A growers' cooperative plants plug-raised seedlings on film-covered ridges. Planting by hand takes a gang of stooping people for weeks in spring, often in full sun. The cooperative needs a ride-on tracked transplanting machine. It straddles one ridge and runs in the furrows, while two seated riders steer, feed it by hand and stay in the shade. Members share the machines and drive them up ramps onto trucks. Repairs fall to a village workshop with a welder, a drill and hand tools.

The maker is a small farm-machinery welding shop. Its press brake has a 2 m bed, and it cannot cut gears or cast metal.

| Need | Target or limit |
|---|---|
| Yearly volume | 60 |
| Ridges (given) | 1,200 mm apart, up to 380 high and 800 wide at the foot |
| Plant spacing | 500 mm, also 450 and 550 |
| Working speed | 0.4 m/s |
| Planting depth | 80 to 140 mm, adjustable |
| Root plugs (given) | up to 62 mm over the corners |
| Riders | two, 1,000 N on each seat |
| Trays (given size 600 × 300 mm) | at least eight on board; 100 N a shelf |
| Mean ground pressure, laden | 30 kPa at most |
| Ramp | held at 15 degrees, laden |
| Empty mass | 700 kg at most |
| Height, for the shed door | 3.3 m at most |
| Shade | at least 3.0 m long and 3.2 m wide |
| Wind while working | 15 m/s |
| Electrical supply | 12 V |
| Emergency stop | within reach of each seat and from the ground ahead of each side |
| Maker's cost | about 9,000 euros |

At a headland the riders must be able to raise the planting gear without leaving their seats. A stone in the ridge must not wreck it. Soil, rain and fertiliser reach everything below the seats.

---

**What the ridge and the furrow leave**

The furrow floor is 1,200 − 800 = 400 mm wide, so each side of the machine is a narrow body on its own track, at 1,200 mm gauge. The budget is 550 kg empty, but the pieces add up to an estimated 630. With two riders and nine trays I design for 870 kg.

Two rubber tracks 120 mm wide, with 1,065 mm between sprocket and idler, would press with 870 × 9.81 / 0.256 m² = 33 kPa, over the limit. At 180 mm wide they press with 22 kPa.

**Joining two sides across a ridge**

When the machine turns, each track scrubs sideways. With a friction of 0.6 that is 0.6 × 4,270 N × 1.065 m / 4 = 680 N m about the vertical. A tall portal alone would have to pass this through its open columns as torsion: 680,000 × 2.5 / 3,700 mm⁴ = 460 MPa, far beyond mild steel.

So a low cross beam of 60 × 60 × 4 tube takes it, at about 46 MPa. Its underside is at 480 mm, and the planter's lift screw below it ends at 472, 92 mm over the highest ridge. Each end has a 10 mm flange and four M10 bolts.

The portal remains, because it houses the drive, carries the roof frame and gives the planter's lift a place to hang. Its columns are lipped channels, 440 by 110, folded from 2.5 mm sheet and about 21 kg each. In 8 mm plate the pair would add some 90 kg and break the mass limit.

**Driving the far track**

One 4.1 kW petrol engine sits low in the front of the right body, ahead of a bought carrier gearbox with steering clutches. Buying the gearbox suits a shop that cannot cut gears, and 60 machines a year at 9,000 euros could not carry the tooling for our own. A second engine would add fuel use, noise and upkeep. A shaft straight across at the gearbox output, 491 mm up, would run through the planter's lift bracket, which fills 480 to 540 mm there. So the left drive climbs the right column by chain, crosses in the portal's head and comes down the left column.

- Belt, first gear and final chain give 180/112 × 28 × 26/11 = 106:1. At 3,600 rpm the 720 mm sprocket circumference moves 0.41 m/s.
- A 15 degree ramp with 10% rolling drag needs 3.06 kN × 0.115 m = 350 N m at both sprockets together. The engine offers 10.9 × 106 = 1,160 N m before losses. I size each track drive for 280 N m.
- The final 12B chain then pulls 280 / 0.079 = 3.5 kN. The tall 08B chains pull 118 / 0.077 = 1.5 kN.
- The drive shaft is C45. At its weakest place, the 25.6 mm groove behind the final wheel's spline, bending and torsion combine to about 165 MPa. That leaves out the groove's notch effect, so its fatigue strength must be worked out before release. The travel drive reverses, so these hubs have splines instead of keys.

**A beak that stands still on moving ground**

The plant must be set down without dragging. A plain crank for a 350 mm stroke has a 175 mm throw, and at 49 turns a minute it would sweep back at 0.9 m/s, which is 0.5 m/s through the soil. I use an 80 mm crank on a lever arm. The throw follows from the spacing: 500 / 2π = 80 mm, so the beak moves back at ground speed at the bottom. The arm multiplies the height, 160 × 485/220 = 353 mm, and a double parallelogram keeps the beak upright.

A cam on the crank pin opens two stainless jaws from the bottom of the stroke until they are clear of the plant. Two springs close them.

The engine could put 800 N m into this crank, which I rate at 70. An M5 shear bolt in the cross shaft lets go at 6 to 7 kN × 25 mm = 150 to 175 N m, below the coupling's 180.

**Depth, stones and headlands**

The planter swings about its own cross shaft, so its drive chain keeps its length. It rides on two press wheels and can rise over a stone. A knob above each press arm sets the depth: one turn of M12 moves the wheel 1.75 × 255/150 = 3 mm.

For turning, a hand lever with 500 mm of travel would need 1.3 kN × 100 / 500 = 260 N at every headland. A 12 V actuator of 2 kN, against an estimated 1.3 kN, lifts instead, with 100 mm of stroke in 5 s. An arc slot lets the planter float again when the actuator runs out.

**Feeding by hand**

Dropping each plant straight into the beak would leave the riders 1.2 s with no margin. A disc of eight cups behind the beak steps once a cycle, and seven filled cups are 8.6 s of reserve. Each narrow place is wider than the one above it: cup 68 mm, spout 73, jaws 76 at their mouth. A 5 N m overload clutch in the feed drive limits the force at a cup to about 50 N in mid-step, in case a hand is caught. As a step begins, the force can be higher, so the clutch must move into the disc's hub and slip there at 50 N × 0.17 m = 8.5 N m. One that fits round the disc's 20 mm spindle has to be found, and the hub may grow taller.

**Riders, trays and shade**

Each seat stands on a 40 × 50 × 2.5 tube, 510 mm behind its root: 510 N m / 5,780 mm³ = 88 MPa. Two racks hold four trays each, and a pan between the riders holds the tray in use.

The canopy is thin tube with tied cloth, at 26 degrees. At 40 degrees, with the same eaves, its ridge would stand near 3.5 m and miss the shed door.

**Controls and wiring**

The main clutch is a jockey pulley that its cable pulls into the belt. If the cable breaks, the jockey drops and the drive stops. The same lever holds the spring-applied travel brake off through a second cable.

Four stop buttons and the key lie in one normally closed loop. If it opens, a relay earths the ignition and the lift loses its supply. Harness and throttle cable go over the portal. The clutch and gearbox cables cross behind it in 100 mm bends, and the starter leads run under the cross beam.

**What the shop makes**

At 60 a year nearly everything is sawn tube, laser-cut plate or folded sheet, welded and painted. The longest column is 1,525 mm, so it fits the brake. Shafts and rollers are turned. Splines and springs go out, and so do two shaped parts:

- The track sprocket is cast in ductile iron, with 1.5 degrees of draft, then bored and broached.
- The cups, 480 a year, are moulded in polypropylene. They widen upward from a flanged foot, so the tool needs a core and two side jaws.

**Assembly and service**

The side frames are welded, fitted with their crawlers and joined by the cross beam. The planter, timed on the bench, is lowered over its lift screw. Gearbox, engine and belt follow, then columns, top beam and chains, then wiring, levers, seats, covers and roof.

The engine slides out sideways, because no outer post stands in front of it. Slotted bearing seats tension the drive chains. For a track change the outer cheek drops past the sill and comes off over the shaft.

**Check against the brief**

- Ridges: met above, with 92 mm clear. The chain cases reach 818 mm from the centre line, 18 mm over the next ridge's foot and 47 mm up, so clearance to a steep flank is to be tested.
- Spacing: all three can be set. Ground speed matches at 500 only; at 450 and 550 the beak slips by about a tenth in the soil. How far that tears the film is to be tested.
- Speed: met, 0.41 m/s.
- Depth: met by calculation. With the planter level, the knobs set 47 to 160 mm. On a 380 mm ridge, press arms that stop level would let it tilt up by about 6.5 degrees, and the shallowest setting would be about 86 mm, against 80. So the arms hang 3 degrees lower, in longer slots and under 100 mm knob screws: that drops the wheels 255 × sin 3° = 13 mm. With 1 mm lost to the steeper tilt, the shallowest setting becomes 86 − 13 + 1 = 74 mm, to be measured on such a ridge. It costs as much clearance when the planter is raised, and leaves about 30 mm over that ridge.
- Plugs: met, 68 mm at the narrowest.
- Seats: met for strength under a still load, against mild steel's yield of 235 MPa, with 88 MPa at the arm's root and about 100 MPa in the outer sill at the rear cheek bolts, which takes some 86% of the 685 N m there. Jolts and fatigue of the root welds are still to be calculated.
- Trays: nine with seedlings carried, met; shelf load to be tested.
- Mean ground pressure: met, 22 kPa. The seats hang 536 mm behind the idler, so the rear presses harder. Two riders tip with 1,070 N m, so the empty machine's centre of mass must lie at least 175 mm ahead of the idler. To be tested by weighing. That is bare balance on the level: up a 15 degree ramp the laden centre of mass must lie ahead of the idler by more than 0.27 of its height, and ballast in the noses must make up any shortfall, within the 70 kg left.
- Ramp: the brake holds 200 × 26/11 = 470 N m against 250, met for holding. Stability on the ramp is to be tested.
- Mass: about 630 kg estimated, over my budget of 550 but inside the limit; to be weighed.
- Height: met, 2.92 m at the rear of the ridge.
- Shade: met, 3.14 m long at the ridge, 3.6 m wide.
- Wind: to be tested. One stay holds each wing, and its eave rail sees about 115 MPa.
- 12 V: met, as battery, charging coil, relays and lift actuator are all 12 V parts.
- Stops: there is one on each nose and one for each seat. Those for the seats lie 515 and 550 mm from the seat's middle in plan, so a short rider's reach is to be tested.
- Stone: the float and shear bolt serve it; to be tested.
- Headland: the lift is switched from the driver's seat; its force is to be tested.
- Soil and rain: the ball bearings are sealed, but the planter's bronze bushes are not; to be tested. They need seals or a set renewal interval. Fertiliser attacks zinc plating and chains, and their protection has yet to be chosen.
- Volume: shop hours for 60 a year are not costed.
- Cost: not costed. The bought gearbox, stock chains and folded sheet serve it.

Three weaknesses stay. If the clutch cable breaks on a slope, the brake stays off until the lever is released. The jockey's arm must hold the brake off instead of the lever, so that the brake bites as the jockey drops. The clutch cable's spring must then be stronger, or the brake takes the belt's grip; the added pull has to be worked out. The driver has little leg room under the rack, 187 mm from foot plate to rear bearer, so the rack must go higher or further forward. The reserve starter rope has little room too; its housing must be turned until the rope pulls clear.

The model that follows still lacks the moved overload clutch, the moved rack, the turned starter housing, any ballast and the new brake linkage. Clutch, brake, ramp balance and the drive shaft's fatigue strength all hold up its release.

design.py (build123d, millimetres) builds the pieces and their assembly, and ends with product, the parts list, where each made piece names the folder of its shop programs. Its other words: bodies: what moves as one, the first standing still; joins: how the copies of a body hold; joints: a tree, each at 0 in the pose drawn; stops: copies that meet at the end of a range; loops: pins that close a linkage; couples: gears, screws, belts and cables; followers: pushed along until they touch; springs: their two ends; cables: drawn only; order: each copy with the way it comes from, and how far; show: about six seconds of the product at work; carries: the load of its use; yearly: how many are made in a year; spec: the ratings, loads, sizes and flows of such a product; drives: what moves each axis; tools: tool points with their payload. Part 1 of 7:

FILE: design.py
"""Ride-on crawler transplanter on a portal carrier.

x runs rearward from the portal's front face, y to the machine's right, z up from the furrow.
Sizes called _Y are distances from the centre line; a side (LEFT, RIGHT) gives them their sign.
"""

import math
from collections import defaultdict
from contextlib import contextmanager
from functools import cache

from build123d import *


X, Y, Z = Vector(1, 0, 0), Vector(0, 1, 0), Vector(0, 0, 1)
BASE = (Align.CENTER, Align.CENTER, Align.MIN)
LEFT, RIGHT = -1, 1
SIDE = {LEFT: "Left", RIGHT: "Right"}


def sin(angle):
    return math.sin(math.radians(angle))


def cos(angle):
    return math.cos(math.radians(angle))


def tan(angle):
    return math.tan(math.radians(angle))


def polar(start, length, angle):
    return start[0] + length * cos(angle), start[1] + length * sin(angle)


def bearing_of(start, end):
    return math.degrees(math.atan2(end[1] - start[1], end[0] - start[0]))


def pitch_radius(pitch, teeth):
    return pitch / 2 / sin(180 / teeth)


def centres(pitch, links, teeth, radii):
    """The distance between two wheels that a closed chain of so many links asks for."""
    c = (links - sum(teeth) / 2) * pitch / 2
    for _ in range(6):
        a = math.asin((radii[0] - radii[1]) / c)
        c = (links - sum(teeth) / 2 - (teeth[0] - teeth[1]) * a / math.pi) * pitch / 2 / math.cos(a)
    return c


def chain_over(links, *wheels):
    """Chain size, links, teeth."""
    return SPROCKETS[wheels[0]][0], links, [SPROCKETS[kind][1] for kind in wheels]


def chain_centres(size, links, teeth):
    return centres(CHAIN[size][0], links, teeth, [pitch_radius(CHAIN[size][0], n) for n in teeth])


# ---------------------------------------------------------------- standard parts
PITCH = {4: 0.7, 5: 0.8, 6: 1, 8: 1.25, 10: 1.5, 12: 1.75, 20: 2.5}
CLEAR = {4: 4.5, 5: 5.5, 6: 6.6, 8: 9, 10: 11, 12: 13.5}
FLANGE_HEAD = {5: (8, 5.4, 11.8), 6: (10, 6.6, 14.2), 8: (13, 8.1, 18), 10: (15, 9.2, 22.3), 12: (16, 11.5, 26.6)}  # DIN 6921: flats, height, flange
HEX_HEAD = {5: (8, 3.5), 10: (16, 6.4)}  # ISO 4014 and 4017: flats, height
SHOULDER = {8: (6, 11, 13, 5.5, 4), 12: (10, 16, 18, 8, 6)}  # ISO 7379: thread, its length, head, its height, key
KEY = {15: (5, 5, 3, 2.3), 20: (5, 5, 2.5, 2.8), 25: (8, 7, 4, 3.3)}  # by shaft: width, height, depth in shaft and hub; DIN 6885, but 20 has the engine's own 5 mm key
SPLINE = {25: (6, 21, 5), 30: (6, 26, 6), 36: (8, 32, 6)}  # ISO 14 by outside: teeth, root, tooth width; centred on the flanks
SPLINE_PLAY, SPLINE_RELIEF, SPLINE_SHORT = 0.4, 2, 0.5  # at root and tip; the cutter's run-out; the shaft ends so far inside its hub, which the end washer clamps
END_HOLE = 24  # depth of the M8 hole in a splined end
CIRCLIP = {8: (7.6, 0.8), 10: (9.6, 1), 16: (15.2, 1), 20: (19, 1.2)}  # DIN 471 by shaft: groove, thickness
E_CLIP = (3.2, 7, 0.6)  # DIN 6799: groove, outside, thickness
BUSH = {12: (18, 24), 16: (22, 28), 20: (25, 30)}  # sintered, by bore: outside, flange
JAW_BUSH = (8, 12, 8, 16, 2)  # sintered and oil-filled: bore, outside, length, flange, its thickness
BUSH_FLANGE, BUSH_GRIP = 3, 0.04  # r7 in a reamed H7 hole
BALL_BEARING = {6204: (20, 47, 14, 28.6), 6205: (25, 52, 15, 33.6)}  # bore, outside, width, over the inner ring
FLANGE_UNIT = {205: (25, 130, 68, 99, 27, 35.8, 34), 206: (30, 148, 80, 117, 31, 40.2, 41)}  # UCFL: bore, length, width, bolts, housing, height, ring
UNIT_FOOT = 14
BLOCK_HEIGHT, BLOCK_BOLTS, BLOCK_FOOT = 36.5, 105, 15  # UCP205
CHAIN = {"08B": (12.7, 8.51, 7.75, 16.2, 11.8, 7.2), "12B": (19.05, 12.07, 11.68, 21.6, 16.1, 11.1)}  # ISO 606: pitch, roller, inner and outer width, plate, tooth
# The travel drive reverses, so its hubs are splined. At 280 N m a track, with three quarters of the teeth bearing, the flanks see 49 MPa in the final wheel,
# 35 in its pinion, 42 in the column wheel, 18 in the portal sprocket and 20 in the track's sprocket.
SPROCKETS = {  # chain size, teeth, bore, hub, length, key (none if splined)
    "Final wheel": ("12B", 26, 30, 95, 40, None), "Final pinion": ("12B", 11, 25, 46, 35, None), "Column wheel": ("08B", 38, 25, 90, 30, None), "Portal sprocket": ("08B", 15, 25, 45, 28, None),
    "Planter sprocket": ("08B", 19, 25, 60, 28, 25), "Small sprocket": ("08B", 15, 25, 45, 28, 25), "Feed sprocket": ("08B", 15, 15, 45, 17.5, 20)}
HUB_NOSE = {"Final wheel": 8}  # its hub also stands out beyond the teeth
KEY_MIDDLE = {kind: round((row[4] - CHAIN[row[0]][5]) / 2) for kind, row in SPROCKETS.items()}  # from the middle of the teeth
TENSION_SPRING = 160  # fitted length of the press arms' springs
SLIP, TIGHT, END_PLAY = 0.03, 0.01, 0.2  # a sliding hub's play, a bearing seat's grip, a pivot's end play
PIVOT_PLAY = 0.4  # what runs on a shoulder screw is so much shorter than the shoulder
BUTTON_HOLE, ADJUSTER_HOLE, CLINCH_HOLE, RIVET_NUT_HOLE, RIVET_NUT_HEAD = 22.3, 10.5, 8.7, 9, 1.5
THIN_NUT, NYLON_T = {8: (13, 4), 10: (16, 5)}, 1.6  # ISO 4035: flats, height
SLEEVE = {6: (12, 2.5), 8: (16, 3.5), 10: (18, 3.5)}  # by bolt: the tube that keeps it from crushing a box section

# ---------------------------------------------------------------- side frames
TRACK_Y, BODY_IN_Y, BODY_OUT_Y = 600, 450, 750
RAIL, POST = (40, 50, 2.5), (40, 40, 2.5)  # tubes: width, height, wall
INNER_Y, OUTER_Y = BODY_IN_Y + RAIL[0] / 2, BODY_OUT_Y - RAIL[0] / 2
BAY_IN_Y, BAY_OUT_Y = BODY_IN_Y + RAIL[0], BODY_OUT_Y - RAIL[0]
SILL = {LEFT: 340, RIGHT: 295}  # underside of the lower rails
DECK = {LEFT: 580, RIGHT: 765}  # top of the upper rails
FRONT = {LEFT: -390, RIGHT: -470}  # where the rails begin
SILL_MID = {s: z + RAIL[1] / 2 for s, z in SILL.items()}
SILL_TOP = {s: z + RAIL[1] for s, z in SILL.items()}
DECK_MID = {s: z - POST[1] / 2 for s, z in DECK.items()}
DECK_END, TAIL, LASHING_X = 480, 900, -175
TAIL_X, MID_POST_X = TAIL - POST[0] / 2, 10
WALL_T, BED_T = 6, 6
INNER_WALL_T = {LEFT: WALL_T, RIGHT: 8}  # they carry the cross beam; the right one has no deck rail on its top edge
INNER_WALL_X = -145  # their front edge
WALL_RIB, WALL_RIB_LAP = (5, 175, 6), (42, 14)  # thickness, height, width at its tips; length and width beside the sill
CHAIN_WALL_Y = BODY_IN_Y + 4  # on the flats of the tubes
NOSE_R, NOSE_LEG, HOOP_T = 150, 90, 4
NOSE_X = {s: x - NOSE_LEG for s, x in FRONT.items()}  # centre of the round nose
FLOOR_T, CAP_T, COVER_T = 6, 2.5, 1.2
NOSE_COVER = {LEFT: (378, 585, -330), RIGHT: (275, 770, -430)}  # bottom, top, rear edge
HOOP_SCREW, TAB_SCREW, TAB_W = 35, 40, 30  # cover screws, from the hoop's end and above the sill
BOX_W, BOX_DEPTH, BOX_T, BOX_SCREW = 80, 30, 2, 28
BUTTON_Z = {LEFT: 470, RIGHT: 570}
TREAD = (28, 6)  # wear strips on the decks
TREAD_RUN = {(LEFT, INNER_Y): 240, (LEFT, OUTER_Y): 490, (RIGHT, INNER_Y): 490, (RIGHT, OUTER_Y): 490}
CASTOR_X, CASTOR_TOP, CASTOR_PAD_T = -560, 228, 8
CASTOR_HEIGHT, CASTOR_D, CASTOR_TRAIL, CASTOR_PLATE = 155, 125, 38, (100, 85, 3)
CASTOR_BOLTS = [(x, y) for x in (-40, 40) for y in (-30, 30)]
SEAT_Y, SEAT_X, SEAT_ARM, SEAT_RISE, SEAT_POST, SEAT_PLATE_T, SEAT_STRAP_T = 680, 1410, 540, 6, 106, 8, 3
SEAT_ARM_HALF = RAIL[1] / 2 / cos(SEAT_RISE)
SEAT_BOLTS = [(x, y) for x in (-90, 90) for y in (-75, 75)]
STAND_CAP_T, STAND_BOLTS_Y = 10, (415, 512)
FLAP_BOLTS_Y, FLAP_T = (540, 660), 2
BATTERY, BATTERY_X, BATTERY_Y, TRAY_T, RIM_T, STRAP_BOLT = (181, 77, 167), 320, 640, 3, 8, 58
BATTERY_PAD = (25, 60, 6, 2)  # foam under the strap: sizes, and how far it is squeezed

# ---------------------------------------------------------------- crawlers
TRACK_W, TRACK_PITCH, TRACK_LINKS, TRACK_TEETH = 180, 72, 38, 10
TRACK_IN, TRACK_OUT, LUG_H = 8, 12, 20  # rubber inside and outside the cords, lug height
DRIVE_R, IDLER_R, ROLLER_R = TRACK_PITCH * TRACK_TEETH / 2 / math.pi, 70, 55
RUNWAY = LUG_H + TRACK_OUT + TRACK_IN  # the track's inner face, above the ground
DRIVE = (-190, RUNWAY - TRACK_IN + DRIVE_R)
IDLER_PITCH_R = IDLER_R + TRACK_IN
TRACK_CENTRES = centres(TRACK_PITCH, TRACK_LINKS, (TRACK_TEETH, 2 * math.pi * IDLER_PITCH_R / TRACK_PITCH), (DRIVE_R, IDLER_PITCH_R))
IDLER = (DRIVE[0] + math.sqrt(TRACK_CENTRES**2 - (DRIVE_R - IDLER_PITCH_R) ** 2), RUNWAY + IDLER_R)
ROLLERS = [(x, RUNWAY + ROLLER_R) for x in (80, 350, 620)]
ROLLER_L, ROLLER_TREAD, ROLLER_WAIST = 110, 22, 28
ROLLER_HOLE, IDLER_HOLE, TREAD_HOLES = 16, 25, 8  # they lighten the treads
ROLLER_SEAL, SEAL_ROOM = (28, 47, 7), 8  # shaft, outside, width; the bearing lies so deep behind it
END_CAP, END_CAP_SCREWS, CAP_RING_T = (108, 16, 13.5), 95, 5  # over the inner drive bearing: diameter, height, height of its rim; the screws pass outside the housing
CHEEK_T = 6
AXLE_L = BAY_OUT_Y - BAY_IN_Y - 2 * CHEEK_T
CHEEK_BOLTS_X = (-62, -22, 675, 725)
CHEEK_RIB = (655, 755, 25, 95)  # across the outer cheek's rear leg: from, to, width, under the sill
TENSION_SLOT, TENSION_LUG, COLLAR = 15, 50, (30, 26)  # idler's travel each way, lug ahead of it, collar on its bolt
TENSION_SCREW = 80  # ISO 4017, threaded to the head: 70 of it are used at full take-up
DRIVE_HUB, DRIVE_WEB, DRIVE_SPLINE = (64, 70), 20, 36

# ---------------------------------------------------------------- travel drive
FINAL = chain_over(66, "Final wheel", "Final pinion")
TALL = chain_over(226, "Column wheel", "Small sprocket")
FINAL_TAKE_UP, TALL_TAKE_UP, PLANTER_TAKE_UP, FEED_TAKE_UP = 10, 10, 8, 2  # slots, each way: at their end two links come out; the feed chain has a shoe
CASE_SLANT, FINAL_CENTRES = 50, chain_centres(*FINAL)
COUNTER = polar(DRIVE, FINAL_CENTRES, CASE_SLANT)
TOP_SHAFT = polar(COUNTER, chain_centres(*TALL), 90)
FINAL_Y, TALL_Y = 789, 384
PLUG_HOLE = 30  # in each column, for the column wheel's end screw
CASE_R, CASE_DEPTH, CASE_BACK_T, CASE_RIM_T, CASE_LID_T = (100, 78), 63, 3, 1.5, 2
CASE_POSTS = [polar(DRIVE, d, CASE_SLANT) for d in (130, 340)]
FELT_T, FELT_SET = 2, 1.5  # the seal of the chain case: free, and under the rim
ENGINE_X, ENGINE_Y, ENGINE_SHAFT_Z, ENGINE_SHAFT_L = -275, 693, 106, 53
BED_TOP = SILL_TOP[RIGHT] + BED_T
ENGINE = (ENGINE_X, BED_TOP + ENGINE_SHAFT_Z)
ENGINE_FEET = [(x, y) for x in (-37, -113) for y in (-66, 96)]  # in the engine's own frame
ENGINE_FLANGE = 92
INPUT = (40, 615)  # gearbox input
GEARBOX_Y, GEARBOX_FEET = (510, 690), [(x, y) for x in (55, 180) for y in (525, 675)]
GEARBOX_FOOT_T, GEARBOX_BOSS, GEARBOX_ARM, GEARBOX_STOP_X = 16, 30, 60, 236  # a boss is so much thicker than its shaft
GEARBOX_ARM_Z, GEARBOX_STOP_T, SHEATH_PITCH = 702, 10, 22
GEARBOX_PIVOTS = {name: (18 + 42 * k, 612 - SHEATH_PITCH * k, GEARBOX_ARM_Z) for k, name in enumerate(("planter clutch", "right steering", "left steering", "brake", "gear"))}
BRAKE_DRUM, BRAKE_SWING = ((135, 612), 90, 24), 15  # centre, diameter, height; its arm is pulled so far
SPACING_PIVOT, SPACING_SWING = (-50, 545, 688), 25  # set by hand for plants 450, 500 or 550 apart; these gears lie ahead of the one-position clutch
TRAVEL_RATIO, TAKE_OFF_RATIO = 28, 46  # first gear
BELT_Y, BELT, PULLEY_R = 722, (17, 11, 4.2), (56, 90)  # B section: width, height, pitch line under the back
CLUTCH_PIVOT, CLUTCH_SWING, JOCKEY_R = (-325, 600), 20, 56  # the jockey runs inside the slack span; dropped, it lets out 34 mm of belt
JOCKEY, CLUTCH_HORN, CLUTCH_CABLE = polar(CLUTCH_PIVOT, 150, 12), polar(CLUTCH_PIVOT, 30, 190), polar(CLUTCH_PIVOT, 45, 280)
CLUTCH_ANCHOR, CLUTCH_STOP_X, CLUTCH_CABLE_Y, CABLE_SPRING = polar(CLUTCH_HORN, 80, 90), -96, 702, 82
CLUTCH_EYE, CABLE_END_T = 6, 4  # the arm's hole and the cable end's flat eye take the round loops of the cable's spring
CLUTCH_HORN_R, CLUTCH_REST_PIN = 9, (8, 18)  # the dropped arm rests with its horn on this pin, which keeps the jockey off the engine's pulley
CLUTCH_HORN_DROPPED = polar(CLUTCH_PIVOT, math.dist(CLUTCH_PIVOT, CLUTCH_HORN), bearing_of(CLUTCH_PIVOT, CLUTCH_HORN) - CLUTCH_SWING)
CLUTCH_REST = polar(CLUTCH_HORN_DROPPED, CLUTCH_HORN_R + CLUTCH_REST_PIN[0] / 2, 100)
SHIELD_T, SHIELD_SCREWS = 1.5, [(-85, 625), (185, 640), (100, 410)]
TAIL_PIPE, EXHAUST, EXHAUST_SCREWS, EXHAUST_T = (22, 1.5, 105), (133, 275), 52, 5  # the outlet is in the engine's own frame
STARTER = (-104, 150, 64)  # its axis in the engine's own frame, and its diameter
BELT_KEEPERS = [polar(ENGINE, 68, a) for a in (180, 275)]  # they make the slack belt stand off its pulley
GUARD_SCREWS = [(-410, SILL_MID[RIGHT]), (-410, DECK_MID[RIGHT]), (-230, SILL_MID[RIGHT]), (-105, DECK_MID[RIGHT]), (200, DECK_MID[RIGHT])]

# ---------------------------------------------------------------- portal
COLUMN_L, COLUMN_IN_Y, COLUMN_T, COLUMN_LIP, PORTAL_TOP = 440, 340, 2.5, 35, 1820
COLUMN_D = BODY_IN_Y - COLUMN_IN_Y
LIP_X = (18, COLUMN_L - 18)
COVER_SPLIT = 1330
COVER_SCREWS = {"head": (1480, 1635, 1790), LEFT: (680, 950, 1290), RIGHT: (810, 1050, 1290)}
KNEE_T, KNEE_Z, GUSSET_X = 4, 1440, (20, 414)
HAND_HOLE, HATCH_LAP = (250, 385, 400, 685), (12, 32)  # in the wall that shuts the right column's foot; the hatch laps it at its sides and ends
HATCH_SCREWS = [(x, z) for x in (HAND_HOLE[0] + 20, HAND_HOLE[2] - 20) for z in (HAND_HOLE[1] - 18, HAND_HOLE[3] + 18)]
KNEE_BOLTS = [(70, 1480), (220, 1480), (370, 1480), (370, 1760)]
HOOK, KNEE_HOOK = (2, 16), (295, 1595)  # strip: thickness, width; one hangs in the tunnel, one on the left head cover
LID_T, LID_SCREWS_Y = 1.2, (-250, 250)
SOCKETS_Z, SOCKET_Y, SOCKET = (1000, 1215, 1440), 375, (25, 2, 65)  # pole sockets on the left column
CROSS = (60, 60, 4)
CROSS_FLANGE_T = 10  # the flanges pass the steering moment from track to track
TAKE_OFF = (-75, DECK[LEFT] + BLOCK_HEIGHT)  # the planter's cross shaft
CROSS_Z = DECK[LEFT] - POST[1] - CROSS[1] / 2
CROSS_BOLTS = [(TAKE_OFF[0] + x, z) for x in (-48, 48) for z in (455, 520)]
BLOCK_Y = {LEFT: 325, RIGHT: 175}  # both on the cross beam, close to the planter; the left one leaves room to take the chain guard off
SHAFT_SPAN, COUPLING_Y, SHEAR_BOLT_Y, KNOB_Y = (-560, 338), (306, 376), 321, 495
OLDHAM, OLDHAM_Y, OLDHAM_DISC, OLDHAM_TONGUE = (70, 42), 424, 8, (16, 7)  # hub: diameter, length; the disc's middle and thickness; its tongues
SHEAR_HOLE, SHEAR_BOLT, SHEAR_THREAD = 5.1, 55, 16  # both shear planes lie on the plain shank: it lets go at 150 to 175 N m, between the crank's peak and the coupling's rating

# ---------------------------------------------------------------- planter, all of it
PLATE_Y, PLATE_T = 130, 5
PLANTER_CHAIN = chain_over(134, "Planter sprocket", "Planter sprocket")  # always one to one, so that the take-off's clutch parks the beak at the top at every spacing
FEED_CHAIN = chain_over(104, "Small sprocket", "Feed sprocket")
PLANTER_CHAIN_Y, FEED_CHAIN_Y = 172, 200
CRANK, THROW = polar(TAKE_OFF, chain_centres(*PLANTER_CHAIN), 0), 80
CRANK_PIN = polar(CRANK, THROW, 90)
ARM, ARM_TO_PIN, ARM_GAP, ARM_RISE, LINK, LINK_T = 485, 220, 70, 22.5, 250, 8
ELBOW = polar(CRANK_PIN, -ARM_TO_PIN, ARM_RISE)
WRIST = polar(ELBOW, ARM, ARM_RISE)
LINK_FEET = [(ELBOW[0] - x, ELBOW[1] + ARM_GAP / 2) for x in (45, 100)]
LINK_HEADS = [polar(p, LINK, 90) for p in LINK_FEET]
SPINE_Y, SPINE_T = 8, 10  # the plane of hanger, elbow plate and beak lug
ARM_Y = SPINE_Y - BUSH_FLANGE - LINK_T
WEB_Y, WEB_T, CAM_Y, CAM_T = -58, 12, -38, 15
CAM_BASE, CAM_LOBE, CAM_ROLLER_R, CAM_OPEN = 24, 38, 12, (222, 285)  # crank angles between which the jaws stand wide open
FOLLOWER_PIVOT = 355  # along the lower arm
HORN_R, HORN_Y = 40, -20  # the cam lever's tail rolls on the jaw horn's face, an arc about the wrist, so that the arm's swing leaves the jaws shut
FOLLOWER_SPRING, FOLLOWER_TAIL = (FOLLOWER_PIVOT, -34), polar((ARM, 0), HORN_R + CAM_ROLLER_R, 235)
HOUSING_SPIGOT = 15
HOUSING, HOUSING_BOLTS = (66, 106, 83, 12), 86  # body, flange, length, flange thickness
BEAK = (WRIST[0] + 95, WRIST[1] - 25)  # the top of the jaw holder, on the beak's axis
HOLDER_X, HOLDER_Y, HOLDER_T, HOLDER_DEPTH = (-104, 62), 56, 4, 40
JAW_PIN, JAW_LUG_Z, YOKE_Z, YOKE_T, JAW_SPRING = (45, -28), -20, -66, 3, (40, -56)
SPRING_STUD, STUD_GROOVE = (5, 18), (3, 11, 14)  # diameter, length; the groove that keeps the spring's loop: diameter, from, to
JAW_STUD = (JAW_SPRING[0] - 2 + SPRING_STUD[0] / 2, JAW_SPRING[1])
JAW_L, JAW_T, JAW_MOUTH, JAW_TAPER, JAW_GAP, JAW_OPEN = 185, 2, 54, 15, 0.3, 12  # the cam opens each jaw 8.5 degrees: 75 mm between the tips
FUNNEL, SPOUT = (68, 95, 1.5), (76.2, 1.5, 60)  # radius at the rim, height, wall; tube and length
THROAT = SPOUT[0] - 2 * SPOUT[1]  # the way only widens: plug 62 over its corners, cup 68, spout 73, jaws 76
YOKE_BACK, YOKE_BAR = 72, 16
CUP_R, CUPS, CUP_BORE, CUP_TOP, CUP_H, CUP_WALL, CUP_EAR = 170, 8, 68, 92, 115, 2, 51
DISC_X, DISC_R, DISC_T = BEAK[0] + CUP_R, 238, 2.5  # behind the beak, between the riders: the nearest cups pass 420 mm from a shoulder
FEED = (DISC_X, CRANK[1] + math.sqrt(chain_centres(*FEED_CHAIN) ** 2 - (DISC_X - CRANK[0]) ** 2))
BEVEL_BOX, BEVEL_SCREW = (80, 50), 30  # side, height of its top over the input; screws from its axis
BRIDGE_Z, BRIDGE_X = FEED[1] + BEVEL_BOX[1], (DISC_X - 60, DISC_X + 50)
STEP_CENTRES, STEP_PIN, STEP_LOCK, STEP_PAST = 76, 10, 21, 10  # the pin stands so many degrees past its slot
STEP_THROW, STEP_R = STEP_CENTRES * sin(180 / CUPS), STEP_CENTRES * cos(180 / CUPS)
DRIVER_Z, DRIVER_T, STEP_T, LOCK_T, HUB = BRIDGE_Z + PLATE_T + 9, 10, 6, 8, (64, 36.5, 48)  # hub: diameter, length, bolt circle
STEP_Z = DRIVER_Z + DRIVER_T + 1
DISC_Z = STEP_Z + STEP_T + HUB[1]
LOCK_SCREWS = [(-12, -9), (-12, 9)]
HINGE, HINGE_SPAN, FLAP_SHEET, CURL_R = (48, -5.5), (-20, 15), 1.5, 2.2  # ahead of the cup and under the disc; across the cup
FLAP_PIN, FLAP_PIN_HOLE = 4, 4.2  # a solid pin: 0.4 of play in the knuckle
FLAP_RAIL_R, FLAP_RAIL_D, FLAP_RAIL_ARC, RAMP = 200, 8, (34, 345), (55, 20, 45)  # ramp: angle, radius, length
FLAP_RAIL_Z = DISC_Z + HINGE[1] + CURL_R - FLAP_RAIL_D / 2
TIES = [(40, TAKE_OFF[1]), (500, 500), ((LINK_HEADS[0][0] + LINK_HEADS[1][0]) / 2, LINK_HEADS[0][1] + 50)]
LIFT_X, LIFT_RANGE, LIFT_BAR, LIFT_NUT, NUT_SCREW_Y = 110, (-7, 38), (40, 30), (30, 60, 10), 22
# At work the planter rides on its press wheels and follows the ridge. The hand wheel's screw is only its lower stop, set once for a field's ridges.
FLOAT = LIFT_RANGE[1] - LIFT_RANGE[0] + 1  # it may rise so far off the lift's pins: 250 mm at the beak, which is also its relief on a stone
ACTUATOR_TOP, ACTUATOR_SHUT, ACTUATOR_STROKE, ACTUATOR_SWING = (320, 1680), 255, 100, 7.2  # its hinge under the top beam; from eye to eye; degrees over the stroke
ACTUATOR_EYE, ACTUATOR_MOTOR = (28, 25, 30), (46, -46)  # eye: diameter, width, length from its hole; motor: diameter, and its place beside the tube
LIFT_YOKE_R, LIFT_YOKE_LOW, LIFT_YOKE_D, YOKE_SLOT = 680, 40.5, 20, (-12.5, 1.8, 24)  # about the cross shaft; its slot in each side plate: degrees from there, width
LIFT_YOKE = polar(TAKE_OFF, LIFT_YOKE_R, LIFT_YOKE_LOW)
PRESS_PIVOT, PRESS_TAIL, PRESS_SPRING, PRESS_RANGE, PRESS_DROOP = (985, 520), 100, TENSION_SPRING + 10, 20, 3  # the arms swing so many degrees over level, and hang so many under it
PRESS_KNEE, PRESS_AXLE, PRESS_TILT, PRESS_D = -95, (255, 125), 15, 160  # knee under the pivot; axle behind it and down the tilted leg
PRESS_HUB, PRESS_BACK = (36, 40), 20  # diameter, length; the arm's upper edge over its pivot
DEPTH_X, DEPTH_LUG_Z, DEPTH_LUG_T, DEPTH_SCREW = PRESS_PIVOT[0] + 150, 610, 12, (12, 100)  # a knob at each seat stops the arm: 47 to 160 mm deep, 3 mm a turn
PLANTER_REAR, PLANTER_TOP, PLANTER_LOW = 1015, BRIDGE_Z + PLATE_T, 455
HOOD, HOOD_SCREWS, SKIRT_R = (1222, 68, 500), [(997, 660), (997, 870)], DISC_R + 4  # the hood's back, its half width there, and its lower edge
SCREEN_SCREWS, WING_SCREW = [(300, 582), (365, 895), (715, 520), (880, 885)], (1110, 895)
LIMITER = (55, 28, 14, 44, 36)  # the feeder's overload clutch: body, sleeve; from the teeth: the body's two ends, its set screw
FEED_KEY = 20  # the middle of its key, from the teeth
WHEEL_HUB = 40
GUARD_R, GUARD_Y, GUARD_T, GUARD_SLOT = (58, 46), (143, 218), 1.5, 44  # the chain guard round the planter's and the feeder's sprockets; its slot takes the cross shaft
GUARD_CORNER, GUARD_NOSE = (12, 40), (88, 34)  # radii at the front and behind; the plate that shuts the slot: its height, and its screws from the shaft
FEED_SLANT = bearing_of(CRANK, FEED)
GUARD_POSTS = [polar(CRANK, 455, 180), polar(CRANK, 70, 180), polar(CRANK, 374, FEED_SLANT)]
SHOE, SHOE_POST = (60, 18, 15), polar(polar(CRANK, 235, FEED_SLANT), 45.6, FEED_SLANT - 90)  # length, width, thickness; swung in, it takes up the feed chain's slack

# ---------------------------------------------------------------- ridge guides and levers
GUIDE_PIVOT = {LEFT: (-405, 290), RIGHT: (-485, 245)}
GUIDE_DROOP, GUIDE_RISE = {LEFT: 10, RIGHT: -2}, {LEFT: 30, RIGHT: 32}
GUIDE_D, GUIDE_BEND, GUIDE_REACH, GUIDE_SIDE_Y, GUIDE_ENDS_Y = 16, 24, 330, 764, (478, 212)
GUIDE_LUGS_Y, GUIDE_STOP, GUIDE_STOP_PIN = (490, 708), (55, 34), (14, 66)
CLAMP_Y, CLAMP, CLAMP_RANGE = 239, (38, 54), (-10, 140)
GUIDE_WHEEL, GUIDE_WHEEL_D, GUIDE_ROLLER, GUIDE_ROLLER_D = (200, -70), 125, (95, -120), 70
LEVERS = ("main clutch", "planter clutch", "right steering", "left steering", "gear", "throttle")
LATCHED = LEVERS[:4]  # springs return these: the main clutch to out with the brake on, the gearbox's three clutches to in
SPRUNG = LEVERS[1:4]  # their sheaths bear on preloaded springs at the gearbox
GEARS = ("reverse", "neutral", "first", "second")
LEVER_X, LEVER_PITCH, LEVER_Z, LEVER_OUT, LEVER_L, LEVER_TAIL = 985, 68, 700, 45, 200, 50
LEVER_SWING, ARM_SWING, CABLE_BEND = 40, 35, 100  # a gearbox arm needs 34 mm of cable, 11 a gear; the gear's push-pull cable loses 3 in its bends
# The sprung levers pull 49 mm: 34 for the arm, 3 to 7 lost in the bends, 1 in the latch, and 7 to 11 into the spring. The brake's cable is pulled 19.
SPRUNG_LEVER_L, SPRUNG_TAIL, BRAKE_TAIL = 280, 72, 28
CONTROLS = {name: ("main clutch", BRAKE_TAIL) if name == "brake" else (name, SPRUNG_TAIL if name in SPRUNG else LEVER_TAIL) for name in ("main clutch", *GEARBOX_PIVOTS, "throttle")}  # cable: lever, radius
SHEATH_SPRING, SHEATH_TRAVEL, PLUNGER = 54, 15, (10, 13, 19, 8)  # fitted length; travel; shank, spring guide, head and its height
GEAR_STEP = LEVER_SWING / (len(GEARS) - 1)
LEVER_SET = {"main clutch": LEVER_SWING, "gear": GEARS.index("first") * GEAR_STEP}  # how far they stand pulled while planting
CLUTCH_LEVER_L, DETENT_R = 350, 38
LEVER_W, LEVER_T, CONSOLE_T, GATE_T, GATE_Z, STOP_BAR_Z = 14, 6, 5, 4, 760, 640
CONSOLE_Z, CONSOLE_BOLTS_X, CONSOLE_BUTTON = 545, (950, 1150, 1330), (932, 34)
CONSOLE_KEY, CONSOLE_TOGGLE, RIGHT_BUTTON = (932, 88), (LEVER_X + 4.5 * LEVER_PITCH, 92), (TAIL + 40, INNER_Y, 720)
LATCH_OUT, LATCH_T, LATCH_SWING = 52, 6, 35  # the struts that hold levers pulled

# ---------------------------------------------------------------- racks, overhead frame, canopy
RACK_X, RACK_Y, RACK_POST = (110, 890), (530, 990), (20, 20, 1.5)
SHELVES, SHELF_PITCH, SHELF_T, SHELF_RIM = 4, 210, 1.5, 25
RACK_H, RACK_MID_Y = (SHELVES - 1) * SHELF_PITCH + SHELF_RIM, sum(RACK_Y) / 2
RACK_Z = {s: z + RAIL[1] for s, z in DECK.items()}
BEARER_X, BEARER_FROM_Y = (RACK_X[0] + RAIL[0] / 2, TAIL_X), (455, 398)
STAY_ARM_Z, STAY_ARM_T, STAY_ARM_BOLTS_Y = (1015, 1105), 4, (365, 420)
SACK_BULGE, SACK_H, CLOTH_T, TIE = {LEFT: 45, RIGHT: 110}, 690, 0.5, (4.8, 1.3)
TRAY, TRAY_Y, ROOF_TRAY_X = (600, 300, 45), 790, 1000
PAN_X, PAN_Z, PAN_ROOM, PAN_STRUT, PAN_SLANT = 1620, 780, 8, (25, 25, 2), 35  # the tray in use lies between the riders, behind the cups
ROOF_X, ROOF_Y, ROOF_Z, ROOF_TUBE = (-650, 1350), 890, 1700, (40, 40, 1.5)
ROOF_INNER_Y, ROOF_TIES_X = 600, (-330, 900)
ANGLE, ANGLE_BOLTS_Y, ANGLE_BOLT_Z, SHIM_T = (50, 50, 4), (370, 420), 1670, 2  # washers fill the gap that lets the frame come down over the portal
POSTS_X = (ROOF_X[0] + ROOF_TUBE[0] / 2, ROOF_X[1] - ROOF_TUBE[0] / 2)
RIDGE, CANOPY_PITCH, CANOPY_SLOPE = (590, 0, 2830), 2.2, 26
RIB, RIB_PITCH, RIBS, HIP, EAVE_TUBE, RIDGE_POLE = (20, 20, 1.2), 655, 6, 180, (25, 25, 1.2), (32, 1.5)
RIBS_X = [(k - (RIBS - 1) / 2) * RIB_PITCH for k in range(RIBS)]
CANOPY_L = (RIBS - 1) * RIB_PITCH + 3 * RIB[0]
PURLIN, WING_HINGE, WING, WING_DROP = 990, 1035, 1000, 3  # down the slope
WING_FOLD = {LEFT: 2, RIGHT: 5}
WING_RAILS, STAY_X, STAY_LUG = (55, WING - EAVE_TUBE[0] / 2), 0, 30
RIB_END, STAY_END = 12, 14  # tube beyond a bolt


# ================================================================ shapes that many pieces share
def at(origin, along=Z, across=None):
    """A place whose z points along, and whose x points across."""
    along = Vector(along).normalized()
    return Location(Plane(origin, x_dir=across or (Y if abs(along.X) > 0.99 else X), z_dir=along))


def point(place, x, y, z):
    return (place * Pos(x, y, z)).position


def direction(place, way):
    return point(place, *way) - place.position


def spot(place, y):
    """A point of the side view, at y."""
    return Vector(place[0], y, place[1])


def radial(angle):
    return Vector(cos(angle), 0, sin(angle))


def upright(y0, y1, place=(0, 0), turn=0):
    """Where a plate that is drawn in side view lies between y0 and y1."""
    return at(spot(place, max(y0, y1)), -Y, radial(turn))


def outline(*corners):
    """A face through corners (x, y) or (x, y, radius)."""
    edges, ends = [], []
    for before, corner, after in zip(corners[-1:] + corners[:-1], corners, corners[1:] + corners[:1]):
        p, r = Vector(*corner[:2]), corner[2] if len(corner) > 2 else 0
        a, b = (Vector(*before[:2]) - p).normalized(), (Vector(*after[:2]) - p).normalized()
        half = a.get_angle(b) / 2
        ends.append((p + a * (r / tan(half)), p + b * (r / tan(half))) if r else (p, p))
        if r:
            edges.append(Edge.make_three_point_arc(ends[-1][0], p + (a + b).normalized() * (r / sin(half) - r), ends[-1][1]))
    edges += [Edge.make_line(p[1], q[0]) for p, q in zip(ends, ends[1:] + ends[:1]) if (p[1] - q[0]).length > 1e-6]
    face = Face(Wire(edges))
    return face if face.normal_at().Z > 0 else -face


def oblong(x0, y0, x1, y1, r=0):
    return outline((x0, y0, r), (x1, y0, r), (x1, y1, r), (x0, y1, r))


def wraps(wheels):
    """Where a band meets each wheel (x, y, r) and how far it wraps it, anticlockwise; it passes a negative r on the other side."""
    leave = [bearing_of(a, b) - math.degrees(math.acos((a[2] - b[2]) / math.dist(a[:2], b[:2]))) for a, b in zip(wheels, wheels[1:] + wheels[:1])]
    return [(a, (b - a) % 360 - 360 * (w[2] < 0)) for w, a, b in zip(wheels, leave[-1:] + leave[:-1], leave)]


def band(*wheels, grow=0):
    """The face inside a band that is laid round the wheels."""
    wheels = [(x, y, r + grow) for x, y, r in wheels]
    arcs = [[polar(w, w[2], start + wrap * k / 2) for k in range(3)] for w, (start, wrap) in zip(wheels, wraps(wheels))]
    return Face(Wire([edge for arc, following in zip(arcs, arcs[1:] + arcs[:1]) for edge in (Edge.make_three_point_arc(*arc), Edge.make_line(arc[2], following[0]))]))


def slot(start, end, width):
    return band((*start, width / 2), (*end, width / 2))


def disc(d, centre=(0, 0)):
    return Face(Wire.make_circle(d / 2, Plane(origin=centre)))


def strip(t, r, *line):
    """The section of a sheet folded along its middle line, with inside radius r, or with the radius that a corner (x, y, radius) names."""
    points, radii = [Vector(*p[:2]) for p in line], [p[2] if len(p) > 2 else r for p in line]
    normals = [Z.cross(b - a).normalized() for a, b in zip(points, points[1:])]
    sides = []
    for side in (1, -1):
        corners = []
        for p, radius, a, b in zip(points, radii, normals[:1] + normals, normals + normals[-1:]):
            q, turn = p + (a + b) * (side * t / 2 / (1 + a.dot(b))), a.cross(b).Z * side
            corners.append((q.X, q.Y, 0 if abs(turn) < 1e-9 else radius if turn > 0 else radius + t))
        sides += corners[::side]
    return outline(*sides)


def bore(d, start, along, depth):
    """Cuts a hole in the part that is being built."""
    with Locations(at(start, along)):
        Cylinder(d / 2, depth, align=BASE, mode=Mode.SUBTRACT)


def block(x0, x1, y0, y1, z0, z1, mode=Mode.ADD):
    """Adds a box to the part that is being built."""
    with Locations(((x0 + x1) / 2, (y0 + y1) / 2, (z0 + z1) / 2)):
        Box(abs(x1 - x0), abs(y1 - y0), abs(z1 - z0), mode=mode)


def boss(d, start, along, length):
    with Locations(at(start, along)):
        Cylinder(d / 2, length, align=BASE)


def prism(face, plane, amount, mode=Mode.ADD):
    """Extrudes a face from a plane, in the part that is being built."""
    extrude(plane * face, amount, dir=plane.z_dir, mode=mode)


def plate(t, shape, holes=(), windows=()):
    """A flat piece: its outline, holes as (diameter, places), and windows."""
    with BuildPart() as part:
        with BuildSketch():
            add(shape)
            for window in windows:
                add(window, mode=Mode.SUBTRACT)
            for d, spots in holes:
                with Locations(*spots):
                    Circle(d / 2, mode=Mode.SUBTRACT)
        extrude(amount=t)
    return part.part


def tube(section, length, holes=(), start=(0, 0), end=(0, 0)):
    """A box tube along z. holes: (diameter, z, way) through both walls, or with a depth and an offset; start, end: mitre and bevel."""
    w, h, wall = section
    with BuildPart() as part:
        with BuildSketch(Plane.XY.offset(-w)):
            RectangleRounded(w, h, 1.5 * wall)
            RectangleRounded(w - 2 * wall, h - 2 * wall, 0.5 * wall, mode=Mode.SUBTRACT)
        extrude(amount=length + 2 * w)
        for z, (mitre, bevel), keep in ((0, start, Keep.TOP), (length, end, Keep.BOTTOM)):
            split(bisect_by=Plane((0, 0, z), z_dir=(-tan(mitre), -tan(bevel), 1)), keep=keep)
        for d, z, way, depth, offset in ((*hole, max(w, h), 0)[:5] if len(hole) == 3 else hole for hole in holes):
            bore(d, Z * z + way * (abs(way.X) * w + abs(way.Y) * h) / 2 + Z.cross(way) * offset, -way, depth)
    return part.part


def sleeved(piece, length, holes=()):
    """A box tube with holes for the sleeves that SLEEVED lists."""
    section, bolts = SLEEVED[piece]
    return tube(section, length, [*holes, *[(SLEEVE[d][0], z, way, max(section), sum(offset)) for d, z, way, *offset in bolts]])


def pipe(d, wall, length):
    with BuildPart() as part:
        Cylinder(d / 2, length, align=BASE)
        bore(d - 2 * wall, (0, 0, 0), Z, length)
    return part.part


def turned(*corners):
    """A round piece from its half section: corners (diameter, z) or (diameter, z, chamfer)."""
    points = [Vector(c[0] / 2, c[1]) for c in corners]
    section = []
    for before, p, after, corner in zip(points[-1:] + points[:-1], points, points[1:] + points[:1], corners):
        section += [p + (q - p).normalized() * corner[2] for q in (before, after)] if len(corner) > 2 else [p]
    with BuildPart() as part:
        with BuildSketch(Plane.XZ):
            add(outline(*[(p.X, p.Y) for p in section]))
        revolve(axis=Axis.Z)
    return part.part


def sleeve(outside, inside, length, edge=0.3):
    return turned((inside, 0, edge), (outside, 0, edge), (outside, length, edge), (inside, length, edge))


def groove(d, z, shaft):
    """Corners of a circlip's groove that begins at z."""
    floor, t = CIRCLIP[d]
    return (shaft, z), (floor, z), (floor, z + t + 0.1), (shaft, z + t + 0.1)


def keyseat(d, middle, length):
    """Mills a keyseat into the shaft that is being built, toward +x."""
    width, _, depth, _ = KEY[d]
    reach = (length - width) / 2
    prism(slot((0, middle - reach), (0, middle + reach), width), Plane.YZ.offset(d / 2 - depth), depth + 1, Mode.SUBTRACT)


def keyway(d, z0, z1):
    """Bores the hub that is being built, with a keyway toward +x."""
    bore(d, (0, 0, z0), Z, z1 - z0)
    block(0, d / 2 + KEY[d][3], -KEY[d][0] / 2, KEY[d][0] / 2, z0, z1, Mode.SUBTRACT)


def shaft(d, length, seats=()):
    """A plain shaft along z with keyseats (middle, length)."""
    with BuildPart() as part:
        add(turned((0, 0), (d - SLIP, 0, 1), (d - SLIP, length, 1), (0, length)))
        for seat in seats:
            keyseat(d, *seat)
    return part.part


def spline_section(d, outside, root, width):
    with BuildSketch(mode=Mode.PRIVATE) as section:
        Circle(root / 2)
        with PolarLocations(outside / 2, SPLINE[d][0]):
            Rectangle(outside / 2, width)
        Circle(outside / 2, mode=Mode.INTERSECT)
    return section.sketch


def spline_shaft(d, z0, z1):
    """Cuts the gaps of a spline into the shaft that is being built, with a tooth toward +x."""
    _, root, width = SPLINE[d]
    prism(disc(d + 1) - spline_section(d, d + 2, root - SPLINE_PLAY, width - SLIP), Plane.XY.offset(min(z0, z1)), abs(z1 - z0), Mode.SUBTRACT)


def spline_hub(d, z0, z1):
    """Broaches the hub that is being built."""
    prism(spline_section(d, d + SPLINE_PLAY, *SPLINE[d][1:]), Plane.XY.offset(z0), z1 - z0, Mode.SUBTRACT)


def hub_face(kind):
    """From the middle of a sprocket's teeth to the face that the end washer bears on."""
    return CHAIN[SPROCKETS[kind][0]][5] / 2 + HUB_NOSE.get(kind, 0)


def overhang(kind):
    """From the middle of a splined sprocket's teeth to the end of its shaft."""
    return hub_face(kind) - SPLINE_SHORT


def spline_at(kind, end, way):
    """Size and span of the spline for a sprocket at a shaft's end; way: along the shaft from there."""
    _, _, d, _, length, _ = SPROCKETS[kind]
    return d, end, end + way * (length + HUB_NOSE.get(kind, 0) - SPLINE_SHORT - SPLINE_RELIEF)


def splined_end(d, end, last):
    """Corners from the floor of the end screw's hole to the shoulder that the hub is drawn against."""
    way, floor = math.copysign(1, last - end), SPLINE[d][1] - SPLINE_PLAY
    hole, shoulder = end + way * END_HOLE, last + way * SPLINE_RELIEF
    return [(0, hole), (8, hole), (8, end), (d - SLIP, end, 1), (d - SLIP, last), (floor, last), (floor, shoulder), (d - SLIP, shoulder)]


def spline_blank(*splines):
    """A shaft along z from 0, turned for a spline at its far end or at both."""
    d = splines[0][0]
    return turned(*(splined_end(*splines[0]) if splines[1:] else [(0, 0), (d - SLIP, 0, 1)]), *splined_end(*splines[-1])[::-1])


def splined_shaft(*splines, blank=None):
    with BuildPart() as part:
        add(blank or spline_blank(*splines))
        for spline in splines:
            spline_shaft(*spline)
    return part.part


def circle_of(d, count, first=0, centre=(0, 0)):
    return [polar(centre, d / 2, first + 360 * k / count) for k in range(count)]


def unit_holes(size, centre):
    """The holes that a wall needs for a flange bearing unit."""
    return [(FLANGE_UNIT[size][0] + 15, [centre]), (CLEAR[12], circle_of(FLANGE_UNIT[size][3], 2, 0, centre))]


def take_up(d, centres_, travel, angle):
    """Slots in place of holes, to tension a chain."""
    return [slot(polar(centre, -travel, angle), polar(centre, travel, angle), d) for centre in centres_]


def unit_slots(size, centre, travel, angle):
    """The openings that a wall needs for a flange bearing unit that slides."""
    return [disc(FLANGE_UNIT[size][0] + 2 * travel + 6, centre), *take_up(CLEAR[12], circle_of(FLANGE_UNIT[size][3], 2, 0, centre), travel, angle)]


def seat_of(kind, teeth_z, way=1):
    """The keyseat of a sprocket whose teeth stand at teeth_z."""
    return teeth_z + way * KEY_MIDDLE[kind], SPROCKETS[kind][5]


def links_of(wheels, teeth, count, phase):
    """Places (x, y, outward angle) of a chain's pins, when one of them lies at the angle phase on the first wheel; and one's angle on the second."""
    (start, wrap), (start_2, wrap_2) = wraps(wheels)
    on, on_2 = wrap * teeth[0] / 360, wrap_2 * teeth[1] / 360
    run, first = (count - on - on_2) / 2, (phase - start) * teeth[0] / 360 % 1
    pitch = math.dist(polar(wheels[0], wheels[0][2], start_2), polar(wheels[1], wheels[1][2], start_2)) / run
    pins = []
    for k in range(count):
        s = first + k
        wheel, n, begin, arc = (wheels[0], teeth[0], start, on) if s < on + run else (wheels[1], teeth[1], start_2, on_2)
        s = s if s < on + run else s - on - run
        angle = begin + min(s, arc) * 360 / n
        pins.append((*polar(polar(wheel, wheel[2], angle), max(s - arc, 0) * pitch, angle + 90), angle))
    return pins, start_2 + (first - on - run) % 1 * 360 / teeth[1]


def chain_run(drive, start, end, phase):
    size, count, teeth = drive
    wheels = [(0, 0, pitch_radius(CHAIN[size][0], teeth[0])), (end[0] - start[0], end[1] - start[1], pitch_radius(CHAIN[size][0], teeth[1]))]
    return wheels, *links_of(wheels, teeth, count, phase)


COUNTER_FROM, SHAFT_END_Y = TALL_Y - overhang("Column wheel"), FINAL_Y + overhang("Final pinion")
TOP_SHAFT_Y, DRIVE_END_Y = TALL_Y + overhang("Portal sprocket"), FINAL_Y + overhang("Final wheel")
# The angle of each shaft's keys or splines follows from the chain that turns it.
DRIVE_ANGLE, CRANK_ANGLE = 90, 90
COUNTER_ANGLE = chain_run(FINAL, DRIVE, COUNTER, DRIVE_ANGLE)[2]
TOP_ANGLE = chain_run(TALL, COUNTER, TOP_SHAFT, COUNTER_ANGLE)[2]
TAKE_OFF_ANGLE = chain_run(PLANTER_CHAIN, CRANK, TAKE_OFF, CRANK_ANGLE)[2]
FEED_ANGLE = chain_run(FEED_CHAIN, CRANK, FEED, CRANK_ANGLE)[2]
STEP_ANGLE = 180 / CUPS - STEP_PAST


# ================================================================ fasteners
@cache
def make_flange_bolt(d, length):
    flats, height, flange = FLANGE_HEAD[d]
    with BuildPart() as bolt:
        with BuildSketch():
            RegularPolygon(flats / 2, 6, major_radius=False)
        extrude(amount=height)
        add(turned((0, -length), (d, -length, 0.6 * PITCH[d]), (d, 0), (flange, 0), (flange, 0.15 * d), (0, 0.15 * d)))
    return bolt.part


@cache
def make_flange_nut(d):
    flats, _, flange = FLANGE_HEAD[d]
    with BuildPart() as nut:
        with BuildSketch():
            RegularPolygon(flats / 2, 6, major_radius=False)
        extrude(amount=d)
        boss(flange, (0, 0, 0), Z, 0.15 * d)
        bore(d, (0, 0, 0), Z, d)
    return nut.part


def socket(flats, top, depth):
    with BuildSketch(Plane.XY.offset(top), mode=Mode.PRIVATE) as hexagon:
        RegularPolygon(flats / 2, 6, major_radius=False)
    extrude(hexagon.sketch, -depth, mode=Mode.SUBTRACT)


@cache
def make_cap_screw(d, length):
    head, flats = {4: (7, 3), 5: (8.5, 4), 6: (10, 5)}[d]
    with BuildPart() as screw:
        add(turned((0, -length), (d, -length, 0.6 * PITCH[d]), (d, 0), (head, 0), (head, d, 0.1 * d), (0, d)))
        socket(flats, d, 0.55 * d)
    return screw.part


@cache
def make_set_screw(d, length):
    with BuildPart() as screw:
        add(turned((0, -length), (d, -length, 0.6 * PITCH[d]), (d, 0), (0, 0)))
        socket(d / 2, 0, 0.5 * d)
    return screw.part


@cache
def make_shoulder_screw(d, length):
    thread, reach, head, height, flats = SHOULDER[d]
    with BuildPart() as screw:
        add(turned((0, -reach), (thread, -reach, 0.6 * PITCH[thread]), (thread, -2.5), (0.78 * thread, -2.5), (0.78 * thread, 0),
                   (d - SLIP, 0), (d - SLIP, length), (head, length), (head, length + height, 0.6), (0, length + height)))
        socket(flats, length + height, 0.6 * height)
    return screw.part


@cache
def make_key(width, height, length):
    return plate(height, slot((-(length - width) / 2, 0), ((length - width) / 2, 0), width))


@cache
def make_spring_pin(d, length):
    with BuildPart() as pin:
        add(turned((0.6 * d, 0), (d, 0, 0.1 * d), (d, length, 0.1 * d), (0.6 * d, length)))
        block(0, d, -0.06 * d, 0.06 * d, 0, length, Mode.SUBTRACT)
    return pin.part


@cache
def make_circlip(d):
    floor, t = CIRCLIP[d]
    return plate(t, disc(floor + 0.2 * d + 2), [(floor, [(0, 0)])], [oblong(0, -0.09 * d, d, 0.09 * d)])


def make_e_clip():
    floor, outside, t = E_CLIP
    return plate(t, disc(outside), [(floor, [(0, 0)])], [oblong(0, -0.42 * floor, outside, 0.42 * floor)])


def bush_length(d, nominal):
    return nominal - PIVOT_PLAY * (d in SHOULDER)

@cache
def make_bush(d, length):
    """The flange's underside is z = 0."""
    outside, flange = BUSH[d][0] + BUSH_GRIP, BUSH[d][1]
    end = BUSH_FLANGE - bush_length(d, length)
    return turned((d, end, 0.3), (outside, end, 0.4), (outside, 0), (flange, 0), (flange, BUSH_FLANGE), (d, BUSH_FLANGE, 0.3))


def make_jaw_bush():
    d, outside, length, flange, t = JAW_BUSH
    return turned((d, t - length, 0.3), (outside + BUSH_GRIP, t - length, 0.3), (outside + BUSH_GRIP, 0), (flange, 0), (flange, t), (d, t, 0.3))


def make_dowel_pin():
    return turned((0, 0), (STEP_PIN, 0, 1), (STEP_PIN, 18, 1), (0, 18))


def hexagon(flats, height, d):
    with BuildPart() as nut:
        with BuildSketch():
            RegularPolygon(flats / 2, 6, major_radius=False)
            Circle(d / 2, mode=Mode.SUBTRACT)
        extrude(amount=height)
        add(turned((0, 0), (1.2 * flats, 0, 0.1 * flats), (1.2 * flats, height, 0.1 * flats), (0, height)), mode=Mode.INTERSECT)
    return nut.part


def hex_screw(d, length):
    flats, height = HEX_HEAD[d]
    with BuildPart() as screw:
        add(hexagon(flats, height, d))
        add(turned((0, -length), (d, -length, 0.4 * PITCH[d]), (d, height), (0, height)))
    return screw.part


def make_lock_nut_m5():
    with BuildPart() as nut:
        add(hexagon(8, 4.7, 5))
        with Locations((0, 0, 4.7)):
            add(turned((5, 0), (7.5, 0), (7.5, 1.5, 0.55), (5, 1.5)))
    return nut.part


def make_clinch_nut():
    return turned((6, -0.9), (CLINCH_HOLE, -0.9), (CLINCH_HOLE, 0), (11, 0), (11, 4), (6, 4))


def make_rivet_nut():
    """Swollen to its hole, without the collar that folds behind the wall"""
    return turned((6, -14), (RIVET_NUT_HOLE, -14, 0.4), (RIVET_NUT_HOLE, 0), (13, 0), (13, RIVET_NUT_HEAD), (7.2, RIVET_NUT_HEAD), (7.2, -7.5), (6, -7.5))


ADJUSTER_L, ADJUSTER_HEAD, ADJUSTER_OUT = 30, 10, 6  # thread; head; how far it stands out of its nut


def make_cable_adjuster():
    """The sheath bottoms in the head and only the wire runs on; the bore has the sheath's size all through"""
    with BuildPart() as adjuster:
        add(hexagon(13, ADJUSTER_HEAD, 6.1))
        add(turned((6.1, -ADJUSTER_L), (10, -ADJUSTER_L, 0.9), (10, 0), (6.1, 0)))
    return adjuster.part


DISC_SPRING_H = 1  # as set: 1 kN; 1.25 when free


def make_disc_spring():
    return turned((16, 0), (16, 0.9), (8.2, DISC_SPRING_H), (8.2, DISC_SPRING_H - 0.9))


def make_washer_m10():
    return pipe(20, 4.75, SHIM_T)


def make_nylon_washer():
    return pipe(16, 3.8, NYLON_T)


def make_wave_washer():
    return pipe(16, 3.8, 0.5)


END_WASHER_T = 3


def make_end_washer():
    return pipe(28, 9.5, END_WASHER_T)


def make_hole_plug():
    d = PLUG_HOLE
    with BuildPart() as plug:
        add(turned((0, 0), (d - 2.8, 0), (d - 2.8, -10), (d - 1.1, -10), (d + 1, -3.8), (d - 0.1, -COLUMN_T), (d - 0.1, 0), (d + 5, 0), (d + 5, 1.5, 0.5), (0, 1.5)))
        with PolarLocations(d / 2, 6):
            block(-4, 4, -1.3, 1.3, -10, -0.8, Mode.SUBTRACT)  # slots between its fingers
    return plug.part


# ================================================================ bearings; the ball bearings are sealed both sides (2RS) and drawn as two rings
def inner_ring(size):
    d, _, width, over = BALL_BEARING[size]
    return sleeve(over, d, width, 0.6)


def outer_ring(size):
    _, d, width, over = BALL_BEARING[size]
    return turned((over + 0.1, 0.5), (d - 6, 0.5), (d - 6, 0), (d, 0, 0.6), (d, width, 0.6), (d - 6, width), (d - 6, width - 0.5), (over + 0.1, width - 0.5))


def unit_housing(size):
    _, length, width, bolts, height, _, ring = FLANGE_UNIT[size]
    ear = (length - bolts) / 2
    with BuildPart() as housing:
        add(plate(UNIT_FOOT, band((bolts / 2, 0, ear), (0, 0.5, width / 2 - 0.5), (-bolts / 2, 0, ear), (0, -0.5, width / 2 - 0.5)), [(16, circle_of(bolts, 2))]))
        with Locations((0, 0, UNIT_FOOT)):
            Cone(width / 2 - 2, 0.45 * width, height - UNIT_FOOT, align=BASE)
        boss(6, (0, 0, height - 4), Y, width / 2 + (0.5 if size == 206 else 6))  # grease nipple
        bore(ring + 0.1, (0, 0, 0), Z, height)
    return housing.part


END_CAP_HOLES = circle_of(END_CAP_SCREWS, 3, 30)


def make_cap_ring():
    """It lies round the bearing's housing, under its two bolts, and takes the cap's screws"""
    _, length, width, bolts, *_ = FLANGE_UNIT[206]
    ear, r = (length - bolts) / 2, END_CAP[0] / 2
    shape = band((bolts / 2, 0, ear), (0, 0.5, r - 0.5), (-bolts / 2, 0, ear), (0, -0.5, r - 0.5))
    return plate(CAP_RING_T, shape, [(width + 2, [(0, 0)]), (CLEAR[12], circle_of(bolts, 2)), (5, END_CAP_HOLES)])


def make_bearing_cap():
    d, height, rim = END_CAP
    dome = END_CAP_SCREWS - 13
    with BuildPart() as cap:
        add(turned((50, 0, 0.5), (d, 0, 0.5), (d, rim, 1), (dome, rim), (dome, height, 1.5), (0, height), (0, height - 3), (50, height - 3)))
        for x, y in END_CAP_HOLES:
            bore(CLEAR[5], (x, y, 0), Z, height)
    return cap.part


def make_roller_seal():
    """Its closed face is z = 0."""
    d, outside, width = ROLLER_SEAL
    return turned((d - 0.4, 0), (outside + 0.2, 0), (outside + 0.2, width, 0.5), (outside - 4, width), (outside - 4, 2), (d + 4, 2), (d + 4, width - 1), (d - 0.6, width - 1), (d + 1, 2.5))


def unit_ring(size):
    d, *_, height, ring = FLANGE_UNIT[size]
    with BuildPart() as part:
        with Locations((0, 0, 2)):
            add(sleeve(ring, d, height - 2, 0.5))
        bore(6, (0, 0, height - GRUB_END), Y, ring)
    return part.part


GRUB_END, BLOCK_RING = 4.5, 16  # grub screw from the ring's end; the ring's middle plane


def make_pillow_block():
    with BuildPart() as housing:
        add(plate(BLOCK_FOOT, oblong(-70, -19, 70, 19, 10), [(13, circle_of(BLOCK_BOLTS, 2))]))
        prism(outline((-37, 5), (37, 5), (34.5, 71, 33), (-34.5, 71, 33)), Plane.XZ.offset(-11), 22)
        boss(6, (0, 0, BLOCK_HEIGHT), X + Z, 41)  # grease nipple
        bore(FLANGE_UNIT[205][6] + 0.1, (0, -20, BLOCK_HEIGHT), Y, 40)
    return housing.part


# ================================================================ chains, sprockets, belt
def roller_chain(drive, start, end, phase):
    """Rollers between two rows of straight-sided plates"""
    _, roller, inner, outer, height, _ = CHAIN[drive[0]]
    wheels, pins, _ = chain_run(drive, start, end, phase)
    row = band(*wheels, grow=height / 2) - band(*wheels, grow=-height / 2)
    with BuildPart() as chain:
        for z in (-outer / 2, inner / 2):
            prism(row, Plane.XY.offset(z), (outer - inner) / 2)
        with Locations(*[pin[:2] for pin in pins]):
            Cylinder(roller / 2, inner)
    return chain.part


HUB_SCREW_Z = 15


def sprocket(kind, running_on=None):
    """running_on: the sleeve that it turns on, if it has no key."""
    size, teeth, d, hub, length, keyed = SPROCKETS[kind]
    pitch, roller, *_, t = CHAIN[size]
    r = pitch_radius(pitch, teeth)
    with BuildPart() as wheel:
        with BuildSketch(Plane.XY.offset(-t / 2)):
            Circle(r + 0.2 * pitch)
            with PolarLocations(r, teeth):
                add(band((0, 0, roller / 2 + 0.1), (pitch / 2, 0, roller / 2 + 0.22 * pitch)), mode=Mode.SUBTRACT)
        extrude(amount=t)
        boss(hub, (0, 0, -t / 2), Z, length)
        if running_on:
            bore(running_on + 0.1, (0, 0, -t / 2), Z, length)
        elif keyed:
            keyway(d, -t / 2, length)
            bore(6, (0, 0, HUB_SCREW_Z), Y, hub)
        else:
            boss(d + 20, (0, 0, 0), -Z, hub_face(kind))
            spline_hub(d, -hub_face(kind), length)
    return wheel.part


def make_feed_clutch():
    """It lets go at 5 N m, about 50 N at a cup in mid-step, and comes in again at one angle only, so the cups stay in time; its balls and springs aren't drawn"""
    body, sleeve_d, start, end, screw_z = LIMITER
    with BuildPart() as clutch:
        add(turned((0, -7), (sleeve_d + 8, -7, 0.5), (sleeve_d + 8, -3.7), (sleeve_d, -3.7), (sleeve_d, start), (body, start, 1), (body, end, 1), (0, end)))
        keyway(15, -7, end)
        bore(6, (0, 0, screw_z), Y, body)
    return clutch.part


PULLEY_HUB, PULLEY_SCREW_Z, PULLEY_SPAN = 40, 18, (-11, 24)
